We are a consumer brand selling small camera drones to beginners, and want a folding camera quadcopter made for us under contract.
It will sell by mail order and in toy shops; our service desk will handle repairs.

1. Volume is 100,000 a year. Aim for US$15 ex works, without handset and packaging.
2. Flying mass: 150 g with battery.
3. Power comes from one 3.7 V lithium cell. It must hover for 18 minutes, drawing about 20 W.
4. Open, it must stay within 330 mm each way over the turning propellers. Folded, with propellers fitted, it must go into our case, 190 x 170 x 80 mm inside.
5. It folds and opens by hand, without tools, and stays open in flight. A hand pushing an open arm further, with 5 N at the rotor, must not break it.
6. It sends live 720p video by Wi-Fi. The user tilts the camera by hand from level to at least 40 degrees down.
7. The battery comes out by hand. It charges in or out of the craft within 3 hours, from a micro-USB lead whose plug moulding measures up to 10.6 x 8.5 mm. It must pass the UN 38.3 transport tests.
8. Beginners will land it on grass and grit. Keep dirt out of the drive. If a propeller is blocked, power must go off within half a second.
9. Our service desk must be able to change propellers and motors with common hand tools and no soldering.
10. Green lamps in front and red ones behind must show which way it points.
11. The maker will be a toy and small-electronics contractor with its own toolroom, presses, moulding, painting and printing, board assembly, welding and final assembly. It buys turned, headed, die-cast, rubber and foam parts, cells, motors and fasteners from regular suppliers.

---

**Eighteen minutes from one cell**

The hover time decides the rotors, so I start there. At 150 g each rotor lifts 0.37 N. The ideal power, T^1.5 / √(2ρA), is 1.2 W for a 137 mm propeller and 3.0 W for one of 55 mm, about what a small motor can spin directly. A propeller is perhaps 50% efficient, motor and wiring 65%, and a gear stage 90%. Four large geared rotors then need about 16 W, and four small direct ones 37 W. Direct drive would save the gears, but it can't meet 20 W.

Brushless motors would last longer, but each needs a three-phase controller. At US$15 I take brushed 8.5 x 20 mm coreless motors, each switched by one transistor. The brushes will wear, so motors must be replaceable.

A 9-tooth pinion drives a 58-tooth wheel at module 0.4, 6.44 to 1. The motor gives 0.65 mN m per ampere above its 0.2 A idle current. At 3 A the rotor gets 0.65 x 2.8 x 6.44 x 0.9 = 10.6 mN m. Hovering should take 5.7 mN m at 4,700 rpm, and full throttle at 5,700 rpm 5.7 x (5,700/4,700)² = 8.4 mN m. Full throttle therefore runs above the motor's 2 A rating and is for short climbs only. The controller doesn't limit their length yet; heating tests must set it. Windows in the motor socket let the rotor's wash reach the can, which loses about 1.7² x 0.35 = 1 W in its winding when hovering.

**Folding long arms past each other**

The hinges stand 86.4 mm apart lengthwise. If all arms folded at one height, each rotor could sit only about 30 mm from its hinge before the gearboxes met. The rotors would then be 100 mm apart across the craft, with smaller propellers, and ideal power rises as diameter falls. I make the arms 65 mm long and fold them at two levels. The front arms' undersides lie 33.6 mm above the floor and the rear ones' at 23.4 mm. The rear sleeves top out at 32.0 mm, so 1.6 mm remains between them.

The front gearboxes stand level with their arms, motors upward. The rear ones hang 18.4 mm below theirs, to pass under the front arms, and taller masts carry their propellers. The discs overlap the body in plan, so all four run above it. The front blades pass about 2 mm over the hood that covers the motor's leads. The price is an order of folding: front arms first.

Open, the rotors are 161 mm apart across and 149 mm along, which leaves 12 mm between discs lengthwise. Diagonal pairs turn the same way, so that yaw can be steered apart from pitch and roll.

**Holding an arm open**

Each arm turns on a hollow 7 mm journal of the lower shell. A boss from the shell above enters the journal and a screw from below draws them together, so both shells carry the hinge. A locking screw or slider would hold harder, but it is one more thing for a beginner to forget. I use a moulded spring tongue that drops into 1 mm notches in a cam on the arm. The open notch lies 2.6 degrees beyond the stop, so the tongue keeps pressing the arm home.

The drive's reaction turns every arm the way it folds, with at most 10.6 mN m. I estimate that the detents hold 50 mN m or more, which has to be measured, also after warm storage, because the tongues stay bent. A harder knock folds the arm, which spares it.

A 5 N push past open acts 65 mm out, while the stop pad pushes square to the sleeve's slanting side, on a lever of about 6.2 mm, so the pad sees about 52 N. Struts behind the sleeve's wall pass that into the beam, and the stop posts are tied to both shells like the journals.

**Arms and rotor drives**

The arms are black ABS mouldings, each with beam, gear housing, motor socket and mast in one, so one tool sets the gear centres. The beam is an open channel underneath. A motor goes in from below with its plug already on, and its leads are laid along the beam. Their slot is 2.2 mm wide, lies open behind the rear arms' legs and runs down into the gearbox, where grit would reach the gears. A U of soft foam round the slot's foot, 3.6 mm high in a 3.4 mm gap, shuts the gearbox off from it. Two sleeve halves close the root. The sleeves and gear covers are the same at all four corners, which saves tools.

The rotor shaft is 1.96 mm steel in two oil-filled bronze bushes. It is cold headed, because its hexagon head drives the propeller, and headed blanks suit 200,000 of each length a year. The head is tapped M1.6 for the propeller's screw. Lift pulls the shaft up until the wheel's hub bears on the lower bush. Gears are acetal, which runs dry. Propellers are polypropylene, which bends where a stiffer plastic would chip.

**A body that closes from below**

The lower shell carries everything. Boards, camera, lamps and arms all go in from above. Then the lamp carrier, top shell and nose hood close it, and ten screws from below hold it. The shells are ABS with walls of about 1 mm, drafted and without threaded inserts. The power button is a tongue cut into the top shell, over a switch on the flight board.

The camera head has trunnions in open slots. A servo would add mass and cost to something that the user does by hand. Two O-rings of 1 mm section, squeezed into 0.8 mm gaps, hold the angle, and fins on the head stop it at level and at 45 degrees.

**The pack**

The cell is a 1,800 mAh pouch, 30 x 60 x 9 mm. A bare pouch would be lighter, but it would be handled and dropped. I weld it into an ABS case with 1.2 mm above it for swelling, 0.7 mm at the thermistor, and a wall between it and the charge board. The cell's supplier has yet to say whether 0.7 mm is enough. The pack slides in from the tail onto a blade connector. One pinch frees a latch on each side: the barbs stand out 1.2 mm and the latches have 1.7 mm of travel at their tips, which is 1.4 mm at the barbs. The charging socket faces an 11.4 x 9.8 mm window in the belly.

Four motors at their 3 A limit plus about 0.3 A for the electronics make 12.3 A, under the pack's 15 A fuse. A shunt under each transistor reads its motor's current, and the controller stops all four when one stays at the limit for 0.3 s.

**Assembly and repair**

Each arm is finished first: bushes, motor, foam seal, shaft, wheel, gear cover, sleeves. The arms then drop onto their journals and plug into the flight board. The belly goes on after the body screws, then the propellers and the pack. A propeller comes off with one screw. To change a motor, the desk takes off the belly, hood and top shell to reach its plug, lifts the arm off its journal, opens it, pulls off the wheel and peels out the foam seal. A new seal goes in with the new motor.

**Check against the brief**

1. Cost: not costed, so US$15 isn't shown; parts, moulding and assembly must be priced before release. Brushed motors, shared corner parts and standard connectors serve it.
2. Mass: missed. Shells and screws 43 g, arms 44, motors 20, propellers 10, boards and camera 11 and pack 43 make 171 g.
3. Hover: missed. At 171 g I expect 5.6 A, or 20.7 W. 1.8 Ah / 5.6 A gives 19 minutes to empty, so 18 minutes leave 7% of the charge, too little for the early landing below. At 150 g, 5.3 x (150/171)^1.5 + 0.3 = 4.7 A should give 23 minutes, to be tested.
4. Size: met. Open, 298 x 287 mm. Folded, about 165 x 150 x 70 mm, with the blades turned 25 degrees off the long axis. With blades left crosswise it may not fit the case.
5. Folding by hand: no tools needed. A detent of 50 mN m takes 50/65 = 0.8 N at the rotor; the real force is to be measured. Holding open and the 5 N push: to be tested.
6. Tilt: met, 45 degrees. Video: to be tested.
7. Removal and plug room: met. Charging at 1 A takes 1.8 hours plus the taper, to be tested, as is UN 38.3.
8. Grit: to be tested. Covers close the gearboxes underneath, 4.5 mm above the floor at the rear. Foam seals 6 mm wide close them towards the leads' slot, which widens to 2.7 mm there. Gaps of about 0.2 mm round the motor cans remain. Cut-off: set at 0.3 s, to be tested. At low throttle it fails: below 3 x 0.35 = 1.05 V a blocked motor never reaches the 3 A limit, so the controller needs a lower one there.
9. Propellers: met, with one screw each. Motors: no soldering, but a change opens the body, and pulling the pressed wheel with hand tools is to be tested.
10. Lamps: two green in front and two red behind, as asked. How well they show by day is to be tested.

Two weak spots remain. On a nearly spent cell I expect 1.9 N of lift against 1.68 N of weight, only 1.13 times, so low-battery landing must come early. The controller reads the cell's voltage in flight and starts the landing unasked. Lift tests must set the voltage for it before release. And a bare arm's first bending mode is estimated near 80 Hz, while hovering turns the rotors at 4,700/60 = 78 Hz. The screwed sleeves should shift and damp it, but that must be measured, and the beam's section changed if the two still coincide. Taking 21 g out of the shells and arms is the next job, and it must not soften the arms. Shell walls of 0.8 mm save at most 43 x 0.2 = 9 g and will be harder to mould; where the other 12 g can go has to be worked out.

Still open, not yet in the model that follows, and holding up its release:
- the lighter mouldings
- the controller's time limit at full throttle and its lower current limit at low throttle

design.py (build123d, millimetres) builds the pieces and their assembly, and ends with product, the parts list, where each made piece names the folder of its shop programs. Its other words: bodies: what moves as one, the first standing still; joins: how the copies of a body hold; joints: a tree, each at 0 in the pose drawn; after: joints that move first; holds_by: the pair that keeps a setting, or hand, or load; stops: copies that meet at the end of a range; couples: gears, screws, belts and cables; followers: pushed along until they touch; cables: drawn only; order: each copy with the way it comes from, and how far; show: about six seconds of the product at work; comes_out: pulls right out; limbs: a latch, tab or flap that bends as part of its piece; yearly: how many are made in a year; spec: the ratings, loads, sizes and flows of such a product; drives: what moves each axis; balances: it walks, flies, swims or balances. Part 1 of 3:

FILE: design.py
"""Folding camera quadcopter. The nose points to +y; the origin lies on the floor under the middle of the rotors."""
import math
from functools import cache

from build123d import *


# ---- Moulding and screws
WALL, DRAFT, RIB_DRAFT = 1.0, 1.0, 0.6
PILOT, CLEAR, BOSS = 1.35, 1.9, 4.0  # for 1.7 tapping screws
SMALL_PILOT, SMALL_CLEAR, SMALL_BOSS = 1.1, 1.6, 3.4  # for 1.4 tapping screws
PILOT_DEPTH, WELL_D, LEAD_IN = 5.4, 3.7, 0.35

# ---- Levels above the floor
BELLY_Z, FLOOR_Z, SEAM_Z, DECK_Z, HOOD_Z = 8.0, 22.0, 32.1, 33.3, 42.3
FRONT_Z, REAR_Z = 33.6, 23.4  # undersides of the arms, which fold past each other
FRONT_PROP_Z, REAR_PROP_Z = 62.7, 50.9

# ---- Axes
HINGE_X, HINGE_Y, ARM_L, ARM_ANGLE = 23.75, 43.2, 65.0, 29.0
FRONT_FOLD, REAR_FOLD, TILT = 105.6, 102.0, 45.0  # a front pod then lies on the body, a rear mast beside the front arm
CAMERA_Y, CAMERA_Z = 67.0, 25.3

# ---- Roof: y, half width of the flat, height of its edge, blend of that edge
ROOF = [(-80, 12.5, 35.1, 0.8), (-57, 13.6, 42.1, 0.8), (-35, 14.9, 46.4, 0.8), (-12, 15.9, 48.5, 0.8),
        (10, 16.6, 49.2, 0.8), (33, 17.0, 49.2, 1.2), (56, 16.3, 48.6, 3.5), (81, 15.0, 44.5, 4.0)]
OVER_ROOF, UNDER_BUTTON = 54.0, 44.0
CROWN, FLANK_ANGLE, ROOF_WALL, HOOD_GAP = 0.5, 25.0, 1.05, 0.05

# ---- Right halves of the plans: x, y and corner radius
HOOD = [(0, 32.7), (17.1, 32.7, 3.5), (25.5, 8.3), (30.7, 15.5, 1.5), (29.4, 61, 3), (24.2, 70.8, 42), (15.8, 78.2, 2.5), (0, 79.3, 140)]
HOOD_ROOM = [(0, 0), (18.2, 0), (29.7, 15.8), (28.4, 60.7, 2), (23.4, 70.1, 41), (15.4, 77.2, 1.5), (0, 78.3, 139)]
SPINE = [(0, -56.9), (13.5, -56.7, 1), (20.7, -48.6), (22.4, -47.9), (24.4, -14, 200), (25.4, 8.3), (25.2, 12), (18.5, 36, 3), (0, 36)]
DECK = [(0, -76.9, 110), (25.8, -73.3, 6), (30.7, -28.5, 13), (23.6, -12.5), (0, -12.5)]
TAIL = [(0, -57.05), (13.6, -56.85, 1), (20.8, -48.8), (22.4, -48.1), (21.6, -62), (21.6, -80), (0, -80)]
TAIL_BEVEL = [(0, -40), (26, -40), (22.4, -56, 4), (15.7, -64, 7), (15.1, -75.3, 1), (0, -76.9, 70)]
TAIL_ROOM = [(0, -58.2), (14.1, -58), (20.5, -50.8, 0.5), (19.3, -55.9, 1), (13.3, -63.3, 4), (13, -73.5, 1), (0, -74.2)]
RIM = [(25.2, -73.2, 6), (29.7, -30, 12), (25.6, -12.5, 30)]
TUB = [*RIM, (25.6, 27, 6), (19, 39, 6), (19, 53, 5), (13.8, 59, 5), (13.8, 71.2, 2.5)]
LEDGE = [(0, 22), (25.6, 22), (25.6, 28.5, 6), (28.7, 36.5, 4), (28.7, 72.7, 1), (0, 72.7)]
BELLY, BELLY_FEET = [(18.2, -70), (18.2, 37, 4), (14.4, 49, 3)], [(14.6, -37.5), (14.6, 26.5)]
TUB_DRAFT, TUB_EDGE, BELLY_DRAFT, BELLY_EDGE, TAIL_DRAFT = 3.0, 1.5, 1.5, 1.8, 15.0
NOTCH_Y, REAR_WINDOW = 8.8, (-57.7, -11.4)  # openings for the arms

# ---- Top details
BUTTON_Y, BUTTON_D, BUTTON_NECK, BUTTON_ROOT_Y, BUTTON_SLOT = -12.8, 11.4, 4.4, -20.3, 0.7
NECK_T, SWITCH_GAP = 0.8, 0.25
LABEL_Y, LABEL_W, MARK_DEPTH = -65.4, 14.0, 0.45
CARRIER_W, CARRIER_Y, CARRIER_WALL = 58.0, (60.2, 73.0), 1.15

# ---- Screw places on the right side, for the Wi-Fi module on both
WAIST_SCREW, COVER_SCREW = (19.2, 1.0), (7.0, -61.6)
BELLY_SCREWS = [(21.4, 16.0), (21.4, -63.0)]
BOARD_SCREWS = [(12.0, 21.0), (12.0, -29.0)]
WIFI_SCREWS = [(7.5, 35.0), (-7.5, 48.0)]
SEAT_T, TOWER_SEAT_Z = 1.3, 38.5  # plastic under a sunk screw head, and the seat's height in the waist towers

# ---- Hinge and detent
JOURNAL_D, HINGE_BORE, HUB_D, JOURNAL_SEAT, END_PLAY = 7.0, 7.15, 9.6, 1.1, 0.05
CAM_R, CAM_T, TONGUE_LIFT, TONGUE_W, TONGUE_FLANK = 9.5, 1.2, 0.9, 5.0, 35.0
FRONT_TONGUE_T, REAR_TONGUE_T, TONGUE_RAMP, TONGUE_FOOT = 2.0, 1.5, 1.2, 9.6
NOTCH_LEAD = 2.6  # degrees by which a notch lies beyond its stop: the tongue stays bent 0.4 on the flank and presses the arm home
STOP_POST, STOP_POST_D, BRACE_Y = (22.6, 58.7), 6.4, -16.0

# ---- Arm: x runs from the hinge to the rotor, z from the sleeve's underside
SLEEVE = [(-7.5, 3.2, 3), (-0.5, 11.35, 1), (25, 8.9, 1.5), (30.5, 4.8, 1.2)]
PANEL = [(-6.4, 7.3, 6.3), (27.8, 3.2, 3)]
SLEEVE_H, PANEL_H, SLEEVE_SCREWS = 8.0, 0.6, [(12.0, 0), (23.0, 0)]
BEAM_W, BEAM_END, CHANNEL_W, CHANNEL_X = 12.1, 45.3, 9.2, (4.0, 44.3)
WIRE_GAP, ROOT_X, STRUT_X = (4.4, 3.7), 9.8, (7.0, 9.6)
KNEE_X, KNEE_W, LEG_L = (33.0, 40.5), 9.4, 4.0
ROOT, KEEL_W, THROAT_W, THROAT_X = [(0, 7.3), (11, 7.3), (26, 5.9)], 4.8, 7.4, (26.0, 30.0)

# ---- Pod: x from the rotor, heights from the gear cover's underside
POD = [(-24.6, 0, 18), (-22.3, 8.1, 1.5), (-7.2, 13.3, 4), (13.3, 13.3, 13.2)]
GUARD = [(-24.4, 0, 18), (-22.2, 7.6, 0.8), (-18.8, 7.9, 0.5), (-20.7, 0, 18)]
GUARD_SLOT = [(-23.15, 0, 17), (-21.4, 6.2, 0.4), (-20.1, 6.2, 0.4), (-21.8, 0, 17)]
POD_H, POD_SKIRT, CONE_R, CONE_H, GUARD_H, LUG_W, LUG_X = 5.6, 1.0, 12.0, 2.6, 1.5, 7.4, 14.8
POD_SCREW, NECK_RIB = (-12.5, 8.9), (-20.5, -13.0, 4.9)
DIMPLE_D, DIMPLE_H, DIMPLE_DRAFT = 5.0, 0.5, 15.0  # in the gear cover and the battery tray
REAR_POD_Z = -18.4  # the rear pods hang down to fold under the front arms, and clear the floor by 5
MOTOR_D, MOTOR_L, MOTOR_Z, MOTOR_SHAFT_D, CAP_L, LEAD_WELL = 8.5, 20.0, 4.4, 1.0, 1.5, 1.0  # 8520 coreless motor
SOCKET_D, FINGER_W, FINGER_R, LAND_W, LAND_GRIP = 10.6, 2.8, 3.1, 1.4, 0.06
VENT_W, VENT_Z, VENT_ANGLES = 2.7, 13.0, (45, -45, 130, -130)
DUCT_X, DUCT_W, DUCT_H, DUCT_WALL = (-19.0, -15.4), 2.0, 1.9, 0.9  # the inboard finger is a hood over the leads
LEAD_SEAL, LEAD_SEAL_H = [(-18.3, 1.0), (-19.7, 1.0), (-19.7, 3.0), (-17.6, 3.0)], 3.6  # half of a U round the leads, between the beam's end and the gear cover's post
MAST_D, BUSH_D, BUSH_L, BUSH_Z, BUSH_PROUD, BUSH_PRESS, PRESS = 6.8, 5.0, 2.5, 4.8, 0.2, 0.02, 0.06

# ---- Drive
MODULE, PINION_TEETH, GEAR_TEETH, CENTRES, GEAR_TIP = 0.4, 9, 58, 13.6, 12.05
PINION_SHIFT, PINION_TIP, PINION_L, PINION_PRESS, GEAR_FACE, GEAR_HUB_L, GEAR_Z = 0.45, 2.3, 2.8, 0.02, 2.0, 3.2, 1.3
BUSH_BORE, SHAFT_D, SHAFT_TIP_D, HEAD_AF, HEAD_L, HEAD_SUNK = 2.0, 1.96, 1.8, 3.0, 3.6, 4.6

# ---- Propeller: radius, leading and trailing edge across, their heights, thickness
BLADE = [(0, 3.0, -3.0, 4.5, 3.7, 1.5), (7, 5.8, -6.9, 5.3, 2.4, 1.5), (14, 7.9, -11.3, 6.2, 0.9, 1.4), (21, 8.9, -13.7, 6.8, 0.2, 1.3),
         (28, 8.5, -13.0, 6.8, 0.2, 1.2), (35, 7.8, -11.6, 6.8, 0.7, 1.1), (42, 7.2, -10.2, 6.8, 1.4, 1.0), (49, 6.6, -8.8, 6.8, 2.1, 1.0),
         (56, 6.1, -7.4, 6.8, 2.8, 0.9), (63, 5.6, -5.9, 6.8, 3.5, 0.9), (70, 5.1, -4.4, 6.8, 4.2, 0.9)]
PROP_R, BLADE_EDGE, CAMBER = 68.6, 0.7, 0.065
HUB = [(0, -5.1, 3), (7, -2, 2.3), (7, 2, 2.3), (0, 5.1, 3)]
HUB_BAR = [(0, -2.5, 3), (6.4, -1.9, 1.6), (6.4, 1.9, 1.6), (0, 2.5, 3)]
HUB_BAND, HUB_FOOT, HUB_H, HUB_WEB = (2.8, 5.7), 1.4, 7.4, 1.2

# ---- Camera head: z is the line of sight
HEAD_W, HEAD_H, HEAD_HALF, HEAD_EDGE, HEAD_WALL, SNOUT_D, SNOUT_Z = 19.0, 12.0, 5.5, 4.0, 1.15, 9.4, 8.0
SENSOR_W, SENSOR_Z, BARREL_D = 8.0, (-2.5, 1.5), 7.0
FOAM_SEAT_W, FOAM_SEAT_L, FOAM_SEAT_Z = 8.6, 7.2, -3.95
TRUNNION_D, TRUNNION_X, CHEEK_X, SLOT_X, SLOT_W = 4.0, 11.9, 10.3, 12.1, 4.3
FIN_X, FIN_W, FIN_R, FIN_T, HEAD_SCREW_X, BULKHEAD_Y = 4.3, 1.8, 9.2, 2.0, 6.8, 59.0
FLEX_W, FLEX_TAIL_W = 6.0, 12.5  # the flat cable's neck, and its tail of 24 ways at 0.5

# ---- Lamps
LENS_W, LENS_H, LENS_T, LENS_FLANGE, FLANGE_T, LENS_BACK = 9.0, 5.4, 1.3, 11.4, 1.2, 4.1
FRONT_LAMP, REAR_LAMP = (18.6, 71.7), (13.5, -71.85)

# ---- Boards
BOARD_W, BOARD_Y, BOARD_Z, BOARD_T, BOARD_HOLE = 30.0, (-32.0, 24.0), 30.5, 0.8, 2.0
MOTOR_SOCKETS = {"FR": (11.5, 13.0), "FL": (-11.5, 13.0), "RR": (11.5, -21.0), "RL": (-11.5, -21.0)}
SIGNAL_SOCKETS = {"front lamps": (-4.3, 20.8), "video": (4.3, 20.8), "rear lamps": (0, -28.8)}
SUPPLY_PADS, AERIAL_PAD, BAROMETER = [(-2.3, 15.5), (2.3, 15.5)], (-13.0, -12.5), (11.0, -9.5)
MOTOR_PLUG_H, SIGNAL_PLUG_H, SWITCH_H, SWITCH_TRAVEL = 8.1, 5.7, 5.0, 0.25
WIFI_W, WIFI_Y, WIFI_Z, WIFI_T = 20.0, (32.0, 55.0), 29.5, 0.8

# ---- Battery
PACK_W, PACK_Y, PACK_Z, PACK_WALL, LID_T = 33.6, (-47.5, 32.0), (9.1, 21.6), 0.9, 0.9
CELL_SIZE, CELL_Y, TAPE_T, CELL_GAP = (30.0, 60.0, 9.0), -16.0, 0.5, 0.4  # 903060 pouch, with 1.2 over it to swell into
TAB_X, TAB_W, THERMISTOR, THERMISTOR_L = 7.5, 4.0, (-11.0, 5.0), 12.0
CHARGER_W, CHARGER_Y, CHARGER_Z, CHARGER_T, CHARGER_PEGS = 30.0, (15.7, 30.7), 13.1, 0.8, [(-13.2, 24.5), (13.2, 24.5)]
CHARGE_LAMP, USB_X, USB_WINDOW = (-7.8, 20.5), 6.6, (11.4, 10.4, 20.2)  # width, sill and lintel, for a micro-USB plug of 10.6 x 8.5
PACK_GATE = (7.5, 21.0)  # under the charge board
CONTACT_X, CONTACT_PITCH, BLADE_Z, BAY_PLUG, PLUG_GAP, PLUG_SUNK, PLUG_SLIDE = -6.0, 5.0, 16.7, (11.0, 4.0), 0.3, 0.8, 6.0
LATCH_T, LATCH_FOOT, LATCH_TOP, LATCH_TIP_Y, LATCH_ROOT_Y, LATCH_GAP, PACK_END_T = 1.3, 9.7, 18.6, -48.8, -69.5, 1.7, 1.7
BARB_Y, BARB_H, GRIP_RIBS, GRIP_H, CATCH_L = -52.6, 1.2, (-58.0, -60.5, -63.0), 1.8, 3.0


# ---------------------------------------------------------------- Sketches and features
def across_x(half):
    """A whole plan from its right half."""
    whole = [*half, *[(-c[0], *c[1:]) for c in half[::-1] if c[0]]]
    return [c for k, c in enumerate(whole) if c[0] or len(c) > 2 or c[1] != whole[k - 1][1]]


def across_y(half):
    """A whole plan from the half on the +y side."""
    return [*half, *[(c[0], -c[1], *c[2:]) for c in half[::-1] if c[1]]]


def outline(corners, inset=0.0):
    """A sketch through corners (x, y, radius if rounded), drawn in by inset."""
    if sum(a[0] * b[1] - a[1] * b[0] for a, b in zip(corners, corners[1:] + corners[:1])) < 0:
        corners = corners[::-1]
    points, moved = [Vector(c[:2]) for c in corners], []
    for k, corner in enumerate(corners):
        before, after = (points[k] - points[k - 1]).normalized(), (points[(k + 1) % len(points)] - points[k]).normalized()
        inward = Vector(0, 0, 1).cross(before + after) / (1 + before.dot(after))
        radius = corner[2] - inset * math.copysign(1, before.cross(after).Z) if len(corner) > 2 and corner[2] else 0
        moved.append((points[k] + inward * inset, radius))
    edges, ends = [], []
    for k, (corner, radius) in enumerate(moved):
        back, on = (moved[k - 1][0] - corner).normalized(), (moved[(k + 1) % len(moved)][0] - corner).normalized()
        half = math.radians(back.get_angle(on)) / 2
        reach = radius / math.tan(half) if radius > 0.15 else 0
        ends.append((corner + back * reach, corner + on * reach))
        if reach:
            edges.append(Edge.make_three_point_arc(ends[-1][0], corner + (back + on).normalized() * radius * (1 / math.sin(half) - 1), ends[-1][1]))
    edges += [Edge.make_line(ends[k - 1][1], ends[k][0]) for k in range(len(ends))]
    face = Face(Wire(edges))
    return face if face.normal_at().Z > 0 else -face


def rect(x0, x1, y0, y1, radius=0.0):
    return outline([(x0, y0, radius), (x1, y0, radius), (x1, y1, radius), (x0, y1, radius)])


def strip(a, b, width, radius=0.0):
    """The sketch of a rib from a to b."""
    run = Vector(b) - Vector(a)
    return Location(a, math.degrees(math.atan2(run.Y, run.X))) * rect(0, run.length, -width / 2, width / 2, radius)


def disc(d, at=(0, 0)):
    return Pos(at) * Face(Wire.make_circle(d / 2))


def pair(*points):
    return [(side * x, y) for x, y in points for side in (1, -1)]


def both(sketch, plane=Plane.YZ):
    return [sketch, sketch.mirror(plane)]


def prisms(sketches, z0, z1, angle=DRAFT, level=None):
    """Extrusions from z0 to z1 that narrow that way by the draft angle, and have the sketch's size at level."""
    solids = []
    for sketch in sketches if isinstance(sketches, list) else [sketches]:
        for face in sketch.faces():
            solid = Solid.extrude(Pos(0, 0, z0) * face, (0, 0, z1 - z0))
            if angle:
                sides = [f for f in solid.faces() if abs(f.normal_at().Z) < 0.5]
                solid = solid.draft(sides, Plane((0, 0, z0 if level is None else level), z_dir=(0, 0, z1 - z0)), angle)
            solids.append(solid)
    return solids


def pad(sketches, z0, z1, angle=DRAFT, level=None):
    add(prisms(sketches, z0, z1, angle, level))


def pocket(sketches, z0, z1, angle=DRAFT, level=None):
    add(prisms(sketches, z0, z1, angle, level), mode=Mode.SUBTRACT)


def trim_to(solid):
    add(solid, mode=Mode.INTERSECT)


def pins(points, d, z0, z1, angle=0.0, level=None):
    return prisms([disc(d, p) for p in points], z0, z1, angle, level)


def posts(points, d, z0, z1, angle=RIB_DRAFT, level=None):
    add(pins(points, d, z0, z1, angle, level))


def holes(points, d, z0, z1, angle=0.0, level=None):
    add(pins(points, d, z0, z1, angle, level), mode=Mode.SUBTRACT)


def pilots(points, mouth, way, depth=PILOT_DEPTH):
    """Drafted holes for 1.7 tapping screws, going up (way +1) or down from their mouths."""
    return pins(points, PILOT, mouth, mouth + way * depth, RIB_DRAFT, level=mouth + way * 2)


def lead_ins(points, d, mouth, way, size=LEAD_IN):
    """Chamfers at the mouths of holes that go up (way +1) or down."""
    holes(points, d + 2 * size, mouth, mouth + way * (size + 0.1), 45)


def point_off(points, d, end, way, size=LEAD_IN):
    """Chamfers round the ends of posts that point up (way +1) or down."""
    ring = turned([(d / 2 - size, end), (d / 2 + 0.15, end), (d / 2 + 0.15, end - way * (size + 0.15))])
    add([Pos(p) * ring for p in points], mode=Mode.SUBTRACT)


def tray(sketch, rim, floor, angle, edge):
    """A drafted body whose edges at the floor are rounded."""
    with BuildPart() as body:
        pad(sketch, rim, floor, angle)
        fillet(body.edges().group_by(Axis.Z)[0 if floor < rim else -1], edge)
    return body.part


def through(plane, points, reach=100.0):
    """A side profile, extruded both ways from its plane."""
    with BuildPart() as body:
        extrude(plane * outline(points), reach, both=True)
    return body.part


def turned(profile, arc=360.0):
    """A profile of (radius, z) revolved about z, evenly to both sides of +x."""
    with BuildPart() as body:
        revolve(Rot(0, 0, -arc / 2) * (Plane.XZ * outline(profile)), Axis.Z, arc)
    return body.part


def gusset(a, b, z0, high, low, thickness=0.95):
    """A rib from a to b whose top falls from high to low."""
    run = Vector(*b, low) - Vector(*a, high)
    with BuildPart() as rib:
        pad(strip(a, b, thickness), z0, high + 1, RIB_DRAFT, level=high)
        split(bisect_by=Plane((*a, high), z_dir=run.cross(Vector(-run.Y, run.X))), keep=Keep.BOTTOM)
    return rib.part


# ---------------------------------------------------------------- The four arms
class Arm:
    """One corner: side is +1 on the right, end is +1 at the front; hand is +1 for a rotor that turns anticlockwise from above."""

    def __init__(self, tag, side, end, blade_angle):
        self.tag, self.side, self.end, self.hand, self.blade_angle = tag, side, end, side * end, blade_angle
        self.front, self.name = end > 0, "Front" if end > 0 else "Rear"
        self.z, self.pod_z = (FRONT_Z, 0) if self.front else (REAR_Z, REAR_POD_Z)
        self.prop_z = FRONT_PROP_Z if self.front else REAR_PROP_Z
        self.hinge, self.post = (side * HINGE_X, end * HINGE_Y), (side * STOP_POST[0], end * STOP_POST[1])
        self.heading = 90 - side * (90 - end * ARM_ANGLE)
        self.fold = -self.hand * (FRONT_FOLD if self.front else REAR_FOLD)
        self.place = Location((*self.hinge, self.z), self.heading)
        self.pod = self.place * Pos(ARM_L, 0, self.pod_z)
        self.motor = self.pod * Pos(-CENTRES, 0, MOTOR_Z)
        self.prop = Location((self.pod.position.X, self.pod.position.Y, self.prop_z), blade_angle)
        self.tongue_angle = self.heading + self.fold / 2 + 180

    def plan(self, folded=False):
        return Location(self.hinge, self.heading + self.fold * folded)


ARMS = [Arm("FR", 1, 1, 116.5), Arm("FL", -1, 1, 58.0), Arm("RR", 1, -1, 59.0), Arm("RL", -1, -1, 117.5)]
FRONT_ARMS, REAR_ARMS = ARMS[:2], ARMS[2:]
BEAM_Z0, BEAM_Z1 = WALL, SLEEVE_H - WALL
CAM_Z = WEB_Z = BEAM_Z1 - CAM_T  # the cam and the channel's ceiling are one plate


def tongue(thickness, less=0.0):
    """Section of a detent tongue as moulded, on the +x side of a hinge; less draws its nose back along the flanks."""
    nose, back, run = CAM_R - TONGUE_LIFT + less, CAM_R - TONGUE_LIFT + thickness, 1 / math.tan(math.radians(TONGUE_FLANK))
    return outline(across_y([(nose, TONGUE_W / 2 - (TONGUE_LIFT - less) * run), (CAM_R, TONGUE_W / 2), (back, TONGUE_W / 2)]))


def detent_tongue(arm, root):
    """A tongue from its root to beyond the cam: a ramp at its tip lets the cam in, and two wings spread the root's load."""
    thickness, way = (FRONT_TONGUE_T, 1) if arm.front else (REAR_TONGUE_T, -1)
    level, back = arm.z + CAM_Z + CAM_T / 2, CAM_R - TONGUE_LIFT + thickness
    tip, nose = level + way * (CAM_T / 2 + 0.2), CAM_R - TONGUE_LIFT + 0.8
    with BuildPart() as spring:
        pad(tongue(thickness), root, tip, RIB_DRAFT, level=tip)
        ramp = outline(across_y([(nose, TONGUE_W / 2 - 1.1), (nose + 0.3, TONGUE_W / 2 - 0.8), (back - 0.1, TONGUE_W / 2 - 0.8)]))
        loft([Pos(0, 0, tip) * tongue(thickness), Pos(0, 0, tip + way * TONGUE_RAMP) * ramp], ruled=True)
        wing_end = root + 0.65 * (level - root)
        loft([Pos(0, 0, root) * rect(back - 1.15, back + 0.3, -TONGUE_FOOT / 2, TONGUE_FOOT / 2),
              Pos(0, 0, wing_end) * rect(back - 0.85, back - 0.05, 0.1 - TONGUE_W / 2, TONGUE_W / 2 - 0.1)], ruled=True)
    return Location(arm.hinge, arm.tongue_angle) * spring.part


def tongue_base(arm):
    """Where the shell is thickened round a tongue's root."""
    return Location(arm.hinge, arm.tongue_angle) * rect(CAM_R - 2.6, CAM_R + 3.6, -TONGUE_FOOT / 2 - 1, TONGUE_FOOT / 2 + 1, 2)


def sleeve_side(x):
    (x0, y0, _), (x1, y1, _) = SLEEVE[1:3]
    return y0 + (y1 - y0) * (x - x0) / (x1 - x0)


def stop_ribs(arm):
    """The pad that the sleeve meets when open, and the rib that a rear sleeve meets when folded."""
    face = lambda x, away=0.0: (x, sleeve_side(x) + 0.02 + away)
    opened = [face(5), face(STRUT_X[1]), face(STRUT_X[1], 2.6), face(5, 1.2)]
    folded = [face(17), face(25.5), (32.7, 6.5), (33, 7.7), face(25.9, 1.3), face(17, 1.3)]
    return [arm.plan() * outline([(x, y * arm.hand) for x, y in opened]),
            arm.plan(True) * outline([(x, -y * arm.hand) for x, y in folded])]


# ---------------------------------------------------------------- Shells
@cache
def roof(lift=0.0):
    """All that lies under the roof: a crowned flat between two sloping flanks."""
    if lift:
        return Pos(0, 0, lift) * roof()
    slope, reach = math.tan(math.radians(FLANK_ANGLE)), 36
    with BuildPart() as body:
        for y, half, z, blend in ROOF:
            flat, flank = (half - blend, z + 2 * CROWN * blend / half), (half + blend, z - slope * blend)
            eave = (reach, z - slope * (reach - half))
            with BuildSketch(Plane.XZ.offset(-y)):
                with BuildLine():
                    Bezier((-flat[0], flat[1]), (0, z + 2 * CROWN), flat)
                    for s in (1, -1):
                        Bezier((s * flat[0], flat[1]), (s * half, z), (s * flank[0], flank[1]))
                        Polyline((s * flank[0], flank[1]), (s * reach, eave[1]), (s * reach, 16))
                    Line((-reach, 16), (reach, 16))
                make_face()
        loft()
    return body.part


def under_roof(sketches, z0, lift, angle=DRAFT):
    """Extrusions from z0 up to the roof, lifted by lift."""
    with BuildPart() as body:
        pad(sketches, z0, OVER_ROOF, angle)
        trim_to(roof(lift))
    return body.part


def engrave(marks, backing):
    """Grooves in the roof, which is thickened under them."""
    add(under_roof(backing, DECK_Z + 1, -ROOF_WALL / 2, 0) - roof(-ROOF_WALL - MARK_DEPTH))
    add(Part(prisms(marks, DECK_Z + 1, OVER_ROOF, 0)) - roof(-MARK_DEPTH), mode=Mode.SUBTRACT)


def keyhole(grow):
    with BuildSketch() as sketch:
        add(disc(BUTTON_D + 2 * grow, (0, BUTTON_Y)))
        add(rect(-BUTTON_NECK / 2 - grow, BUTTON_NECK / 2 + grow, BUTTON_ROOT_Y + grow - BUTTON_SLOT, BUTTON_Y))
    return sketch.sketch


def power_sign():
    with BuildSketch() as sketch:
        with Locations((0, BUTTON_Y)):
            Circle(4.3)
            Circle(3.7, mode=Mode.SUBTRACT)
        add(rect(-2.8, 2.8, BUTTON_Y, BUTTON_Y + 5), mode=Mode.SUBTRACT)
        add(rect(-0.3, 0.3, BUTTON_Y + 0.5, BUTTON_Y + 4))
    return sketch.sketch


TOWER_TOP = TOWER_SEAT_Z + SEAT_T
REAR_TONGUE_ROOT = HOOD_Z + 2.7  # inside the sloping roof over the wings' whole width
SWITCH_TOP = BOARD_Z + BOARD_T + SWITCH_H


def screw_seat(arm):
    """Height at which a hinge screw's head bears."""
    return arm.z + JOURNAL_SEAT


@cache
def make_top_shell():
    rear_bosses, boss_z = [p for a in REAR_ARMS for p in (a.hinge, a.post)], screw_seat(REAR_ARMS[0]) + SEAT_T
    with BuildPart() as shell:
        pad(outline(across_x(DECK)), SEAM_Z, DECK_Z, 0)
        chamfer(shell.edges().group_by(Axis.Z)[-1], 0.6)
        pad(outline(across_x([(27.5, -30), (27.5, -20.6), RIM[2], (RIM[2][0], NOTCH_Y + 1)])), SEAM_Z, SEAM_Z + 0.9, 0)
        add(under_roof(outline(across_x(SPINE)), SEAM_Z, 0))
        add(under_roof(outline(across_x(SPINE), WALL), SEAM_Z - 1, -ROOF_WALL), mode=Mode.SUBTRACT)
        pocket(rect(-40, 40, NOTCH_Y, 50), SEAM_Z - 1, HOOD_Z, RIB_DRAFT, level=HOOD_Z)
        # Flexure button on a thinned neck; its post stands clear of the switch by the parts' scatter
        pocket(keyhole(BUTTON_SLOT) - keyhole(0), UNDER_BUTTON, OVER_ROOF, 0)
        engrave(power_sign(), disc(BUTTON_D - 1, (0, BUTTON_Y)))
        add(under_roof(rect(-BUTTON_NECK / 2 - 0.4, BUTTON_NECK / 2 + 0.4, BUTTON_ROOT_Y - 1, BUTTON_Y - 4.9), UNDER_BUTTON, -NECK_T), mode=Mode.SUBTRACT)
        add(under_roof(disc(2.4, (0, BUTTON_Y)), SWITCH_TOP + SWITCH_GAP, -ROOF_WALL / 2, -RIB_DRAFT))
        # Bosses and the rear detent tongues
        posts(rear_bosses, BOSS, SEAM_Z, boss_z)
        add(under_roof([disc(BOSS - 0.4, p) for p in pair(WAIST_SCREW)], TOWER_TOP, -ROOF_WALL / 2, -RIB_DRAFT))
        add(pilots(rear_bosses, boss_z, 1) + pilots(pair(WAIST_SCREW), TOWER_TOP, 1, 6.4), mode=Mode.SUBTRACT)
        point_off(rear_bosses, BOSS - 0.15, boss_z, -1)
        holes(pair(COVER_SCREW), CLEAR, SEAM_Z, DECK_Z)
        pocket(rect(-11, 11, -72, -65, 2), SEAM_Z, DECK_Z, 0)
        add([detent_tongue(a, REAR_TONGUE_ROOT) & roof(-ROOF_WALL / 2) for a in REAR_ARMS])
    return shell.part


@cache
def make_nose_hood():
    inside, boss_z = HOOD_GAP + ROOF_WALL / 2, screw_seat(FRONT_ARMS[0]) + SEAT_T
    hinges, stops = [a.hinge for a in FRONT_ARMS], [a.post for a in FRONT_ARMS]
    with BuildPart() as hood:
        add(under_roof(outline(across_x(HOOD)), HOOD_Z, HOOD_GAP + ROOF_WALL))
        add(under_roof(outline(across_x(HOOD_ROOM)), HOOD_Z - 1, HOOD_GAP), mode=Mode.SUBTRACT)
        # Bosses; the crossed ribs lie on the journals and keep the arms down
        add(under_roof([disc(BOSS - 0.1, p) for p in hinges + stops], boss_z, inside, -RIB_DRAFT))
        point_off(hinges + stops, BOSS - 0.1, boss_z, -1)
        for inboard, outboard, dy in ((6, 3.6, 0.45), (0.45, 0.45, 6)):
            add(under_roof(both(rect(HINGE_X - inboard, HINGE_X + outboard, HINGE_Y - dy, HINGE_Y + dy)), HOOD_Z, inside, -RIB_DRAFT))
        # A rib that keeps the lamp carrier down over the camera's stops
        add(under_roof(rect(-STOP_POST[0], STOP_POST[0], CARRIER_Y[0], CARRIER_Y[0] + 1.1), HOOD_Z, inside, -RIB_DRAFT))
        add(pilots(hinges + stops, boss_z, 1, 9.2), mode=Mode.SUBTRACT)
    return hood.part


@cache
def make_tail_cover():
    with BuildPart() as cover:
        add(under_roof(outline(across_x(TAIL)), DECK_Z, 0))
        trim_to(prisms(outline(across_x(TAIL_BEVEL)), DECK_Z, DECK_Z + 11.7, TAIL_DRAFT))
        add(under_roof(outline(across_x(TAIL_ROOM)), DECK_Z - 1, -ROOF_WALL), mode=Mode.SUBTRACT)
        add(under_roof([disc(BOSS - 0.4, p) for p in pair(COVER_SCREW)], DECK_Z, -ROOF_WALL / 2, -RIB_DRAFT))
        add(pilots(pair(COVER_SCREW), DECK_Z, 1, 6.2), mode=Mode.SUBTRACT)
        engrave(rect(-LABEL_W / 2, LABEL_W / 2, LABEL_Y - 0.3, LABEL_Y + 0.3), rect(-LABEL_W / 2 - 1, LABEL_W / 2 + 1, LABEL_Y - 1.2, LABEL_Y + 1.2))
    return cover.part


def rear_windows():
    return prisms(both(rect(22, 40, *REAR_WINDOW)), SEAM_Z + 1, FLOOR_Z + WALL, RIB_DRAFT, level=FLOOR_Z + WALL)


def lens_notches(lamp, z0, z1):
    x, y = lamp
    return prisms(both(rect(x - LENS_W / 2 - 0.1, x + LENS_W / 2 + 0.1, y - 4, y + 4)), z0, z1, RIB_DRAFT, level=z1)


def camera_room():
    return prisms(rect(-CHEEK_X, CHEEK_X, BULKHEAD_Y, 80), SEAM_Z + 1, FLOOR_Z - 1, RIB_DRAFT, level=CAMERA_Z)


def lens_stays(lamp):
    """Ribs behind a lens's flange."""
    x, y = lamp
    way = math.copysign(1, y)
    return [s for k in (1, -1) for s in both(rect(x + 3 * k, x + 5.5 * k, y - way * (FLANGE_T + 0.1), y - way * (2 * FLANGE_T + 0.1)))]


LENS_ROOM = LENS_H + 0.1
PLUG_AT = (CONTACT_X, PACK_Y[1] + PLUG_GAP + BAY_PLUG[1] / 2)


def plug_plan(play):
    w, t = BAY_PLUG
    return Pos(PLUG_AT) * rect(-w / 2 - play, w / 2 + play, -t / 2 - play, t / 2 + play)


def plug_window():
    """Ahead of the pack's way: the bay plug passes down through it, and its leads slide back along the slot."""
    return Pos(0, PLUG_SLIDE) * plug_plan(0.35) + Pos(PLUG_AT) * rect(-3.5, 3.5, -1.4, PLUG_SLIDE, 0.5)


FLOOR_TOP, LEDGE_T = FLOOR_Z + WALL, 1.4
# Wells for the heads of the screws that close the body: place, underside of the shell there, seat
HINGE_WELLS = [(p, SEAM_Z - LEDGE_T if a.front else FLOOR_Z, screw_seat(a)) for a in ARMS for p in (a.hinge, a.post)]
TOWERS = [(p, FLOOR_Z, TOWER_SEAT_Z) for p in pair(WAIST_SCREW)]
WELLS = HINGE_WELLS + TOWERS


def tub():
    """The chassis's skin: a tub, the ledge that carries the front arms and lamps, and the camera's bay."""
    plan, slot = across_x(TUB), SLOT_W / 2
    with BuildPart() as skin:
        add(tray(outline(plan), SEAM_Z, FLOOR_Z, TUB_DRAFT, TUB_EDGE))
        pad(outline(across_x(LEDGE)), SEAM_Z, SEAM_Z - LEDGE_T, TUB_DRAFT)
        add([gusset((s * 18.1, HINGE_Y + dy), (s * 27.5, HINGE_Y + dy), 0.5 - SEAM_Z, -FLOOR_Z - 3, 1.8 - SEAM_Z, 1.2).mirror(Plane.XY) for s in (1, -1) for dy in (-3.6, 3.6)])
        room = tray(outline(plan, WALL), SEAM_Z, FLOOR_TOP, TUB_DRAFT, TUB_EDGE - WALL)
        add(room - prisms(rect(-30, 30, BULKHEAD_Y - LEDGE_T, 80), FLOOR_Z, SEAM_Z + 1, RIB_DRAFT, level=SEAM_Z), mode=Mode.SUBTRACT)
        add(rear_windows() + lens_notches(REAR_LAMP, SEAM_Z + 1, SEAM_Z - LENS_ROOM) + camera_room(), mode=Mode.SUBTRACT)
        # Blind slots for the trunnions, and a sill for the head's fins
        slots = through(Plane.YZ, [(CAMERA_Y - slot, CAMERA_Z - slot, slot - 0.05), (CAMERA_Y + slot, CAMERA_Z - slot, slot - 0.05),
                                   (CAMERA_Y + slot + 0.15, SEAM_Z + 1), (CAMERA_Y - slot - 0.15, SEAM_Z + 1)])
        add(slots & prisms(rect(-SLOT_X, SLOT_X, BULKHEAD_Y, 80), SEAM_Z + 2, FLOOR_Z, RIB_DRAFT, level=CAMERA_Z)[0], mode=Mode.SUBTRACT)
        pocket(rect(-6, 6, BULKHEAD_Y - 3, BULKHEAD_Y + 1), SEAM_Z + 1, CAMERA_Z - FIN_T / 2)
        pocket(rect(-CHEEK_X - 0.7, CHEEK_X + 0.7, CAMERA_Y - 3.6, CAMERA_Y + 3.5), SEAM_Z, SEAM_Z - 1.9, 20)  # leads the friction rings in
    return skin.part


def hinge_seat(arm, inside):
    """Thrust pad, journal and stop post. Both are hollow, and a boss from above enters each, so the stop's force runs through both shells."""
    base, top = (SEAM_Z, HOOD_Z) if arm.front else (FLOOR_TOP, SEAM_Z)
    middle, bore_z, (opened, folded) = arm.z + SLEEVE_H / 2, screw_seat(arm) + SEAT_T, stop_ribs(arm)
    with BuildPart() as seat:
        pad(disc(11, arm.hinge) & outline(across_x(LEDGE if arm.front else TUB), 1.2), base, arm.z - END_PLAY, 0)
        posts([arm.hinge], JOURNAL_D, arm.z - END_PLAY, top)
        posts([arm.post], STOP_POST_D, base, top)
        add([rib if arm.front else rib & inside for rib in prisms(opened, base - 0.2, arm.z + SLEEVE_H, RIB_DRAFT, level=middle)])
        holes([arm.hinge, arm.post], BOSS + 0.1, arm.z + 10, bore_z, RIB_DRAFT, level=bore_z)
        lead_ins([arm.hinge, arm.post], BOSS + 0.2, top, -1, 0.3)
        point_off([arm.hinge], JOURNAL_D - 0.2, top, 1, 0.3)
        if not arm.front:
            add(prisms(folded, base - 0.2, arm.z + SLEEVE_H, RIB_DRAFT, level=middle)[0] & inside)
    return seat.part


@cache
def make_lower_shell():
    into_wall = prisms(outline(across_x(TUB), WALL / 2), SEAM_Z + 12, FLOOR_TOP - 0.3, TUB_DRAFT, level=SEAM_Z)[0]
    inside = into_wall - rear_windows() + prisms(outline(across_x(TUB), 1.1 * WALL), FLOOR_TOP - 0.3, SEAM_Z, RIB_DRAFT)
    standoffs = [(p, BOARD_Z) for p in pair(*BOARD_SCREWS)] + [(p, WIFI_Z) for p in WIFI_SCREWS]
    belly_bosses = [disc(BOSS - 0.4, (x, y)) + strip((x, y), (x + math.copysign(7, x), y), 1.1) for x, y in pair(*BELLY_SCREWS)]
    with BuildPart() as shell:
        add(tub())
        add([hinge_seat(arm, inside) for arm in ARMS])
        # A brace between the rear arms' folded stops, with a prop under the switch
        pad(rect(-22.1, 22.1, BRACE_Y - 0.6, BRACE_Y + 0.6), FLOOR_TOP, BOARD_Z - 1, RIB_DRAFT, level=BOARD_Z - 1)
        pad(rect(-0.7, 0.7, BRACE_Y - 0.4, BUTTON_Y + 1), FLOOR_TOP, BOARD_Z, RIB_DRAFT, level=BOARD_Z)
        # Front detent tongues, stays for the lenses, standoffs for the boards, bosses for the belly and the top shell
        add([base & into_wall for base in prisms([tongue_base(a) for a in FRONT_ARMS] + [plug_plan(1.3)], FLOOR_TOP - 0.2, FLOOR_TOP + 0.8, 10)])
        add([*[detent_tongue(a, FLOOR_TOP) for a in FRONT_ARMS],
             *prisms(lens_stays(REAR_LAMP), FLOOR_TOP, SEAM_Z - 1, RIB_DRAFT, level=SEAM_Z - 3),
             *prisms(lens_stays(FRONT_LAMP), SEAM_Z, SEAM_Z + 4, RIB_DRAFT, level=SEAM_Z + 1),
             *[pins([p], BOSS - 0.4, FLOOR_TOP, top, RIB_DRAFT, level=top)[0] for p, top in standoffs],
             *[boss & into_wall for boss in prisms(belly_bosses, FLOOR_TOP - 0.2, FLOOR_TOP + 5, RIB_DRAFT)],
             *[pins([p], WELL_D + 2.1, under + WALL, seat + SEAT_T, RIB_DRAFT, level=seat)[0] for p, under, seat in TOWERS]])
        # Wells for the screws' heads, screw holes, a seat for the bay plug's top, and windows for the belly's air; under the supply leads the floor is closed
        add([*[pins([p], WELL_D, under, seat, RIB_DRAFT, level=seat)[0] for p, under, seat in WELLS],
             *[pins([p], CLEAR, seat - 1, seat + SEAT_T)[0] for p, _, seat in WELLS],
             *[pilots([p], top, -1)[0] for p, top in standoffs],
             *pilots(pair(*BELLY_SCREWS), FLOOR_Z, 1, 4.6),
             *prisms([rect(-15, 15, -10.5, -2.5, 2.5), rect(-9, 9, -52, -19, 3)], FLOOR_Z, FLOOR_TOP, 0)], mode=Mode.SUBTRACT)
        pocket(plug_plan(0.1), FLOOR_Z, FLOOR_Z + PLUG_SUNK, 20, level=FLOOR_Z + PLUG_SUNK)
        pocket(plug_window(), FLOOR_Z, FLOOR_TOP + 1, 0)
    return shell.part


def carrier_plan(inset=0.0):
    return outline(across_x([(CARRIER_W / 2, CARRIER_Y[0], 0.8), (CARRIER_W / 2, CARRIER_Y[1], 0.8)]), inset)


def carrier_openings():
    behind = prisms(rect(-27, 27, CARRIER_Y[0] - 2, CARRIER_Y[0] + 2), SEAM_Z - 1, HOOD_Z - WALL, RIB_DRAFT)
    return behind + lens_notches(FRONT_LAMP, SEAM_Z - 1, SEAM_Z + LENS_ROOM)


@cache
def make_lamp_carrier():
    ceiling = HOOD_Z - WALL
    fin_top = CAMERA_Z + FIN_R * math.sin(math.radians(TILT)) + FIN_T / 2 * math.cos(math.radians(TILT))
    with BuildPart() as carrier:
        pad(carrier_plan(), SEAM_Z, HOOD_Z)
        chamfer(carrier.edges().group_by(Axis.Z)[-1], 0.4)
        pocket(carrier_plan(CARRIER_WALL), SEAM_Z, ceiling)
        add(carrier_openings(), mode=Mode.SUBTRACT)
        # Legs that close the trunnion slots, and the camera's down stops
        tip = CAMERA_Z + SLOT_W / 2
        pad(both(rect(CHEEK_X + 0.2, SLOT_X - 0.2, CAMERA_Y - 1.9, CAMERA_Y + 1.9)), ceiling, tip, RIB_DRAFT, level=tip)
        pad(both(rect(FIN_X - FIN_W / 2, FIN_X + FIN_W / 2, CARRIER_Y[0] + 0.4, CARRIER_Y[0] + 2.2)), ceiling, fin_top, RIB_DRAFT, level=fin_top)
        holes(pair(STOP_POST), STOP_POST_D + 0.3, ceiling, HOOD_Z)
    return carrier.part


@cache
def make_lamp_lens():
    """z is the lamp's axis."""
    with BuildPart() as lens:
        pad(rect(-LENS_FLANGE / 2, LENS_FLANGE / 2, -LENS_H / 2, LENS_H / 2), -FLANGE_T, 0, 0)
        pad(rect(-LENS_W / 2, LENS_W / 2, -LENS_H / 2, LENS_H / 2), 0, LENS_T, 0)
        fillet(lens.edges().group_by(Axis.Z)[-1], 0.4)
        posts([(0, 0)], LENS_H - 0.02, -FLANGE_T, -LENS_BACK)
        add(turned([(0, -LENS_BACK), (1.53, -LENS_BACK), (1.53, -0.5), (0.9, 0.2), (0, 0.2)]), mode=Mode.SUBTRACT)  # 3 mm LED
    return lens.part


def belly_body(inset):
    """The hull, or the room in it, with its sloping nose."""
    nose, end = 1.15 * inset, BELLY[-1][1]
    with BuildPart() as hull:
        add(tray(outline(across_x([(BELLY[0][0], BELLY[0][1] - 2 * inset), *BELLY[1:]]), inset), FLOOR_Z, BELLY_Z + inset, BELLY_DRAFT, BELLY_EDGE - inset))
        add(through(Plane.YZ, [(end - 9.6 - nose, BELLY_Z - 0.5), (end + 14, BELLY_Z - 0.5), (end + 14, FLOOR_Z + 5.5), (end + 1.4 - nose, FLOOR_Z + 5.5)]), mode=Mode.SUBTRACT)
    return hull.part


CATCH_Y, STRAP_Z, STRAP_END = BARB_Y - 0.2, LATCH_TOP + 0.4, BELLY_SCREWS[1][1] - 2.5
MOUTH_Y = CATCH_Y - CATCH_L
BAY_MOUTH = [(MOUTH_Y + 0.6, BELLY_Z - 2), (MOUTH_Y, STRAP_Z, 1), (STRAP_END + 1.5, STRAP_Z + 0.3), (STRAP_END, FLOOR_Z - 1.4), (STRAP_END - 0.2, FLOOR_Z + 1), (-90, FLOOR_Z + 1), (-90, BELLY_Z - 2)]


def usb_window(y0, y1):
    return rect(USB_X - USB_WINDOW[0] / 2, USB_X + USB_WINDOW[0] / 2, y0, y1)


def barb_windows():
    """Open from below, so that the cavity forms them."""
    return prisms(both(rect(PACK_W / 2 - 1.2, BELLY[0][0] + 2, CATCH_Y, LATCH_TIP_Y + 0.8)), BELLY_Z - 1, STRAP_Z, RIB_DRAFT, level=STRAP_Z)

@cache
def make_belly():
    """The battery bay: its plain walls guide the pack, and end ahead of the pack's finger grips."""
    floor, (plug_w, plug_t), nose, inner = BELLY_Z + WALL, BAY_PLUG, PACK_Y[1], BELLY[0][0] - WALL
    with BuildPart() as belly:
        add(belly_body(0))
        pad([strip((x - math.copysign(6, x), y), (x + math.copysign(2.3, x), y), 4.6, 2.2) for x, y in pair(*BELLY_SCREWS)], FLOOR_Z, FLOOR_Z - 1.2)
        pad(both(outline([(inner, MOUTH_Y + 12), (inner + WALL + 0.2, MOUTH_Y + 12), (BELLY_SCREWS[1][0], BELLY_SCREWS[1][1]), (inner, BELLY_SCREWS[1][1])])), FLOOR_Z, FLOOR_Z - 1.2)
        add(belly_body(WALL), mode=Mode.SUBTRACT)
        add([through(Plane.YZ, BAY_MOUTH), *barb_windows()], mode=Mode.SUBTRACT)
        pocket(usb_window(nose + 6, nose + 21), *USB_WINDOW[1:], 0)
        holes(pair(*BELLY_SCREWS), CLEAR, FLOOR_Z - 1.2, FLOOR_Z)
        # Ramps at the mouth, on the floor's edge and the straps' ends
        add(through(Plane.YZ, [(MOUTH_Y - 1, floor - 0.95), (MOUTH_Y + 2.8, floor + 0.05), (MOUTH_Y - 1, floor + 0.05)], PACK_W / 2 - 1), mode=Mode.SUBTRACT)
        pocket(outline(across_x([(inner + 1, STRAP_END - 0.5), (inner - 0.3, STRAP_END + 3)])), FLOOR_Z + 1, STRAP_Z, 0)
        # Buttressed stops for the pack's nose, and a cage for the connector, which stands clear of it
        stop_x = USB_X + USB_WINDOW[0] / 2 + 0.1
        add([rib & belly_body(WALL / 2) for rib in prisms(both(rect(stop_x, inner + 2, nose, nose + 1.2)), floor, FLOOR_Z - 1, RIB_DRAFT)])
        add([gusset((s * (stop_x + 0.55), nose + 0.6), (s * (stop_x + 0.55), nose + 7.2), floor, FLOOR_Z - 1.5, floor + 3, 1.0) for s in (1, -1)])
        cage = [(plug_w / 2 - 0.9, -1.9), (plug_w / 2 + 1.1, -1.9), (plug_w / 2 + 1.1, plug_t / 2 + 1.1), (2.5, plug_t / 2 + 1.1), (2.5, plug_t / 2 + 0.1),
                (plug_w / 2 + 0.1, plug_t / 2 + 0.1), (plug_w / 2 + 0.1, -0.9), (plug_w / 2 - 0.9, -0.9)]
        pad([Pos(PLUG_AT) * s for s in both(outline(cage))], floor, floor + 5, RIB_DRAFT, level=floor + 2.5)
        pocket(Pos(PLUG_AT) * rect(-plug_w / 2 - 0.5, plug_w / 2 + 0.5, -1.3, plug_t / 2 + 0.5), floor + 5, floor + 4.3, 30)
        # Vents, the first of which shows the pack's charge lamp, and feet
        pocket([rect(x - 1.4, x + 1.4, y, y + 31, 1.3) for x in (CHARGE_LAMP[0], CHARGE_LAMP[0] / 3, -CHARGE_LAMP[0] / 3, -CHARGE_LAMP[0]) for y in (-6, -42)], BELLY_Z, floor, 0)
        pad([Pos(p) * rect(-1.15, 1.15, -3.2, 3.2, 1.1) for p in pair(*BELLY_FEET)], BELLY_Z, 0, 2)
    return belly.part


# ---------------------------------------------------------------- Arms and drives
def pod_plan(corners=POD, inset=0.0):
    return outline(across_y(corners), inset)


def pod_cone(z, radius):
    return turned([(0, z - 0.1), (radius, z - 0.1), (radius, z), (MAST_D / 2 - 0.5, z + CONE_H), (0, z + CONE_H)])


def shaft_length(arm):
    """From the gear's end to the underside of the head."""
    return arm.prop_z + HEAD_SUNK - HEAD_L - (arm.z + arm.pod_z + GEAR_Z)


def mast_top(arm):
    """Above the gear cover's underside."""
    return GEAR_Z + shaft_length(arm) - BUSH_PROUD


MOTOR_AT, MOTOR_TOP = (-CENTRES, 0), MOTOR_Z + MOTOR_L
DIMPLES = [MOTOR_AT, (0, 0)]


def motor_vents():
    """Windows between the socket's fingers, where the rotor's wash reaches the can."""
    windows = [Location(MOTOR_AT, angle) * rect(MOTOR_D / 2 - 0.25, SOCKET_D / 2 + 0.6, -VENT_W / 2, VENT_W / 2) for angle in VENT_ANGLES]
    return prisms(windows, MOTOR_TOP, VENT_Z, RIB_DRAFT)


def duct(wall, z0, z1):
    """The leads' way down beside the motor, or with wall its outside."""
    return prisms(rect(DUCT_X[0] - wall, DUCT_X[1], -DUCT_W / 2 - wall, DUCT_W / 2 + wall), z0, z1, RIB_DRAFT, level=MOTOR_TOP)[0]


def pod_body(arm):
    """Gear housing, motor socket and mast, about the rotor's axis."""
    top, cap, motor, screws = mast_top(arm), MOTOR_TOP, MOTOR_AT, [POD_SCREW, (POD_SCREW[0], -POD_SCREW[1])]
    ceiling, guard_top, seat = MOTOR_Z, BEAM_Z1 - arm.pod_z + GUARD_H, BUSH_L - BUSH_PROUD
    with BuildPart() as pod:
        add(tray(pod_plan(), WALL, POD_H, DRAFT, 0.5))
        pad(rect(11, LUG_X + 1, -LUG_W / 2, LUG_W / 2) & disc(2 * LUG_X), WALL, WALL + 2.8)
        add(pod_cone(POD_H, CONE_R))
        with PolarLocations(0, 3, -58, 174):
            add(turned([(2, POD_H), (CONE_R + 0.3, POD_H), (CONE_R + 0.3, POD_H + 0.5), (2, POD_H + CONE_H + 0.8)], 30))
        pad(pod_plan(GUARD), POD_H - 0.6, guard_top, RIB_DRAFT, level=(POD_H + guard_top) / 2)
        posts([motor], SOCKET_D, ceiling, cap, level=cap)
        add([rib for s in (1, -1) for rib in (gusset((-0.3, 2.7 * s), (-CENTRES + 1, 4.5 * s), ceiling, VENT_Z + 5, VENT_Z - 2.5),
                                              gusset((-7, 3.7 * s), (-15, 9.3 * s), ceiling, POD_H + 6.5, POD_H + 0.5),
                                              gusset((-2, 2 * s), (-9.5, 11.3 * s), ceiling, POD_H + 6.5, POD_H + 0.5),
                                              gusset((-CENTRES - 0.6, 4.7 * s), (-20, 7.1 * s), ceiling, VENT_Z - 0.5, BEAM_Z1 + 1, 1.1))])
        pocket(pod_plan(inset=POD_SKIRT), WALL, ceiling)
        add(pod_cone(ceiling, CONE_R - 0.5) - prisms(disc(SOCKET_D + 0.6, motor), 0, cap, RIB_DRAFT), mode=Mode.SUBTRACT)
        posts(screws, SMALL_BOSS, ceiling, WALL)
        holes(screws, SMALL_PILOT, WALL, ceiling + 0.1)
        # The beam's side walls run on under the socket
        pad(both(rect(*NECK_RIB, BEAM_W / 2), Plane.XZ), ceiling, WALL, RIB_DRAFT, level=WALL)
        # The motor goes in from below. Four straight lands under the windows centre its pinion end; three fingers and the hood hold the other
        add(duct(DUCT_WALL, ceiling, cap + DUCT_H + DUCT_WALL))
        pad(rect(GUARD[-1][0] - 0.5, DUCT_X[0], -DUCT_W / 2 - DUCT_WALL, DUCT_W / 2 + DUCT_WALL), ceiling, guard_top - 0.5, RIB_DRAFT, level=guard_top)
        holes([motor], MOTOR_D, ceiling, cap, RIB_DRAFT, level=cap - CAP_L)
        pad([Location(motor, angle) * (rect(0, MOTOR_D / 2 + 0.5, -LAND_W / 2, LAND_W / 2) - disc(MOTOR_D - LAND_GRIP)) for angle in VENT_ANGLES], ceiling, VENT_Z, 0)
        holes([motor], MOTOR_D + 0.55, ceiling, ceiling + 1, 20)
        pad([Location(motor, angle) * rect(FINGER_R, SOCKET_D / 2 - 0.25, -FINGER_W / 2, FINGER_W / 2) for angle in (-90, 0, 90)], cap, cap + WALL, 5)
        add(motor_vents(), mode=Mode.SUBTRACT)
        # Mast with a straight seat for a bush at each end
        foot = BUSH_Z + BUSH_PROUD
        posts([(0, 0)], MAST_D, POD_H + 2, top, level=top)
        posts([(0, 0)], MAST_D + 0.3, POD_H + 2, foot)
        holes([(0, 0)], BUSH_D - 0.5, foot, top, RIB_DRAFT)
        for mouth, way in ((foot, 1), (top, -1)):
            holes([(0, 0)], BUSH_D - BUSH_PRESS, mouth, mouth + way * seat)
            lead_ins([(0, 0)], BUSH_D - BUSH_PRESS, mouth, way, 0.3)
    return pod.part


def arm_underside(arm):
    """Side profile of the room under an arm: the gap for the leads at the hub, and the rear arm's knee, whose walls run down to the floor as a leg."""
    (gap_x, gap_z), base = WIRE_GAP, arm.pod_z + WALL
    knee = [] if arm.front else [(KNEE_X[0], BEAM_Z0, 3), (KNEE_X[1] - LEG_L - 0.4, -arm.z, 1), (KNEE_X[1] - 0.4, -arm.z, 1), (KNEE_X[1], base)]
    return [(-40, -50), (-40, gap_z), (gap_x, gap_z, 3), (STRUT_X[0] - 0.1, BEAM_Z0), *knee, (120, base), (120, -50)]


def lead_way(arm):
    """Open from below from the channel to the hood, so that a motor goes in with its plug on and its leads are laid in."""
    pod = Pos(ARM_L, 0, arm.pod_z)
    slot = prisms(rect(CHANNEL_X[1] - 1, ARM_L + DUCT_X[1], -DUCT_W / 2 - 0.1, DUCT_W / 2 + 0.1), arm.pod_z, WEB_Z - 0.2, RIB_DRAFT, level=WEB_Z)
    return [pod * duct(0, 0, MOTOR_TOP + DUCT_H) + pod * Pos(1, 0, 0) * duct(0, 0, MOTOR_TOP + DUCT_H), *slot]


def keel_core(grow=0.0):
    return rect(HUB_D / 2 + 0.2 - grow, ROOT_X - 1.9 + grow, -1.1 - grow, 1.1 + grow, 0.8)


def arm_piece(arm):
    pod, half, bottom = Pos(ARM_L, 0, arm.pod_z), BEAM_W / 2, BEAM_Z0 if arm.front else -arm.z - 1
    with BuildPart() as piece:
        pad(rect(0, BEAM_END, -half, half), bottom, BEAM_Z1, level=BEAM_Z0)
        chamfer(piece.edges().group_by(Axis.Z)[-1].filter_by(Axis.X), 0.6)
        pad(outline(across_y(ROOT)), BEAM_Z0, BEAM_Z1)
        add(through(Plane.XZ, arm_underside(arm)), mode=Mode.SUBTRACT)
        add(pod * pod_body(arm))
        # Channel for the leads, and their way into it
        outer = [(CHANNEL_X[1], THROAT_W / 2)] if arm.front else [(KNEE_X[0] - 1, THROAT_W / 2), (KNEE_X[0] + 2, KNEE_W / 2), (CHANNEL_X[1], KNEE_W / 2)]
        plan = [(CHANNEL_X[0], CHANNEL_W / 2), (THROAT_X[0], CHANNEL_W / 2), (THROAT_X[1], THROAT_W / 2), *outer]
        channel = prisms(outline(across_y(plan)), bottom - 1, WEB_Z, level=WEB_Z)[0]
        add(channel - prisms(rect(0, ROOT_X, -half, half), BEAM_Z1, WIRE_GAP[1]), mode=Mode.SUBTRACT)
        add(lead_way(arm), mode=Mode.SUBTRACT)
        pocket(Pos(ARM_L, 0) * pod_plan(GUARD_SLOT), BEAM_Z1 + GUARD_H + 1, BEAM_Z1 + 0.2, 0)  # a blind groove
        # A keel from the hub, and struts that take the open stop's force from the sleeve's wall into the beam
        pad(rect(HUB_D / 2 - 0.8, ROOT_X - 0.8, -KEEL_W / 2, KEEL_W / 2), WIRE_GAP[1], BEAM_Z0)
        pocket(keel_core(), BEAM_Z1, BEAM_Z0 + 1.4)
        pad(both(outline(across_y(SLEEVE), WALL + 0.15) & rect(*STRUT_X, half - 0.9, 20), Plane.XZ), BEAM_Z0, BEAM_Z1, RIB_DRAFT)
        # Hub, and the cam with its open and folded notches
        pad(disc(2 * CAM_R) & rect(-20, 0.3, -20, 20), CAM_Z, BEAM_Z1, 0)
        pocket([Rot(0, 0, 180 + s * (abs(arm.fold) / 2 + NOTCH_LEAD)) * tongue(2, -0.1) for s in (1, -1)], CAM_Z, BEAM_Z1, 0)
        posts([(0, 0)], HUB_D, CAM_Z, BEAM_Z0, DRAFT)
        holes([(0, 0)], HINGE_BORE, BEAM_Z0, BEAM_Z1, RIB_DRAFT)
        lead_ins([(0, 0)], HINGE_BORE, BEAM_Z0, 1, 0.3)
        holes(SLEEVE_SCREWS, BOSS - 0.2, WEB_Z, BEAM_Z1)
    return piece.part


@cache
def make_front_arm():
    return arm_piece(FRONT_ARMS[0])


@cache
def make_rear_arm():
    return arm_piece(REAR_ARMS[0])


SLEEVE_SEAT = 1.5


def sleeve_openings(outside):
    """The beam's way out and the open back, in the half whose face is at outside."""
    inside = abs(outside - WALL)
    return prisms([rect(20, 45, -BEAM_W / 2 - 0.1, BEAM_W / 2 + 0.1), rect(-20, 0.6, -20, 20)], SLEEVE_H / 2, inside, RIB_DRAFT, level=inside)


def sleeve_half(outside):
    with BuildPart() as half:
        add(tray(outline(across_y(SLEEVE)), SLEEVE_H / 2, outside, 2, 0.6))
        pocket(outline(across_y(SLEEVE), WALL), SLEEVE_H / 2, abs(outside - WALL), 2)
        add(sleeve_openings(outside), mode=Mode.SUBTRACT)
    return half.part


@cache
def make_upper_sleeve():
    with BuildPart() as sleeve:
        add(sleeve_half(SLEEVE_H))
        pad(outline(across_y(PANEL)), SLEEVE_H, SLEEVE_H + PANEL_H, 35)
        posts(SLEEVE_SCREWS, BOSS - 0.3, BEAM_Z1, SLEEVE_SEAT + WALL)
        holes(SLEEVE_SCREWS, PILOT, SLEEVE_SEAT, BEAM_Z1 + 0.4)
        point_off(SLEEVE_SCREWS, BOSS - 0.4, SLEEVE_SEAT + WALL, -1, 0.3)
        holes([(0, 0)], HINGE_BORE - 0.15, BEAM_Z1, SLEEVE_H + PANEL_H)
        lead_ins([(0, 0)], HINGE_BORE - 0.15, BEAM_Z1, 1, 0.3)
    return sleeve.part


@cache
def make_lower_sleeve():
    """Its tongue closes the beam's channel."""
    with BuildPart() as sleeve:
        add(sleeve_half(0))
        pad(rect(28, KNEE_X[1], -THROAT_W / 2 + 0.1, THROAT_W / 2 - 0.1, 1), 0, WALL, 0)
        posts(SLEEVE_SCREWS, 5.5, WALL, SLEEVE_SEAT + WALL)
        holes(SLEEVE_SCREWS, 3.6, 0, SLEEVE_SEAT)
        holes(SLEEVE_SCREWS, CLEAR, SLEEVE_SEAT, SLEEVE_SEAT + WALL)
        holes([(0, 0)], HINGE_BORE, 0, WALL)
        lead_ins([(0, 0)], HINGE_BORE, 0, 1, 0.3)
    return sleeve.part
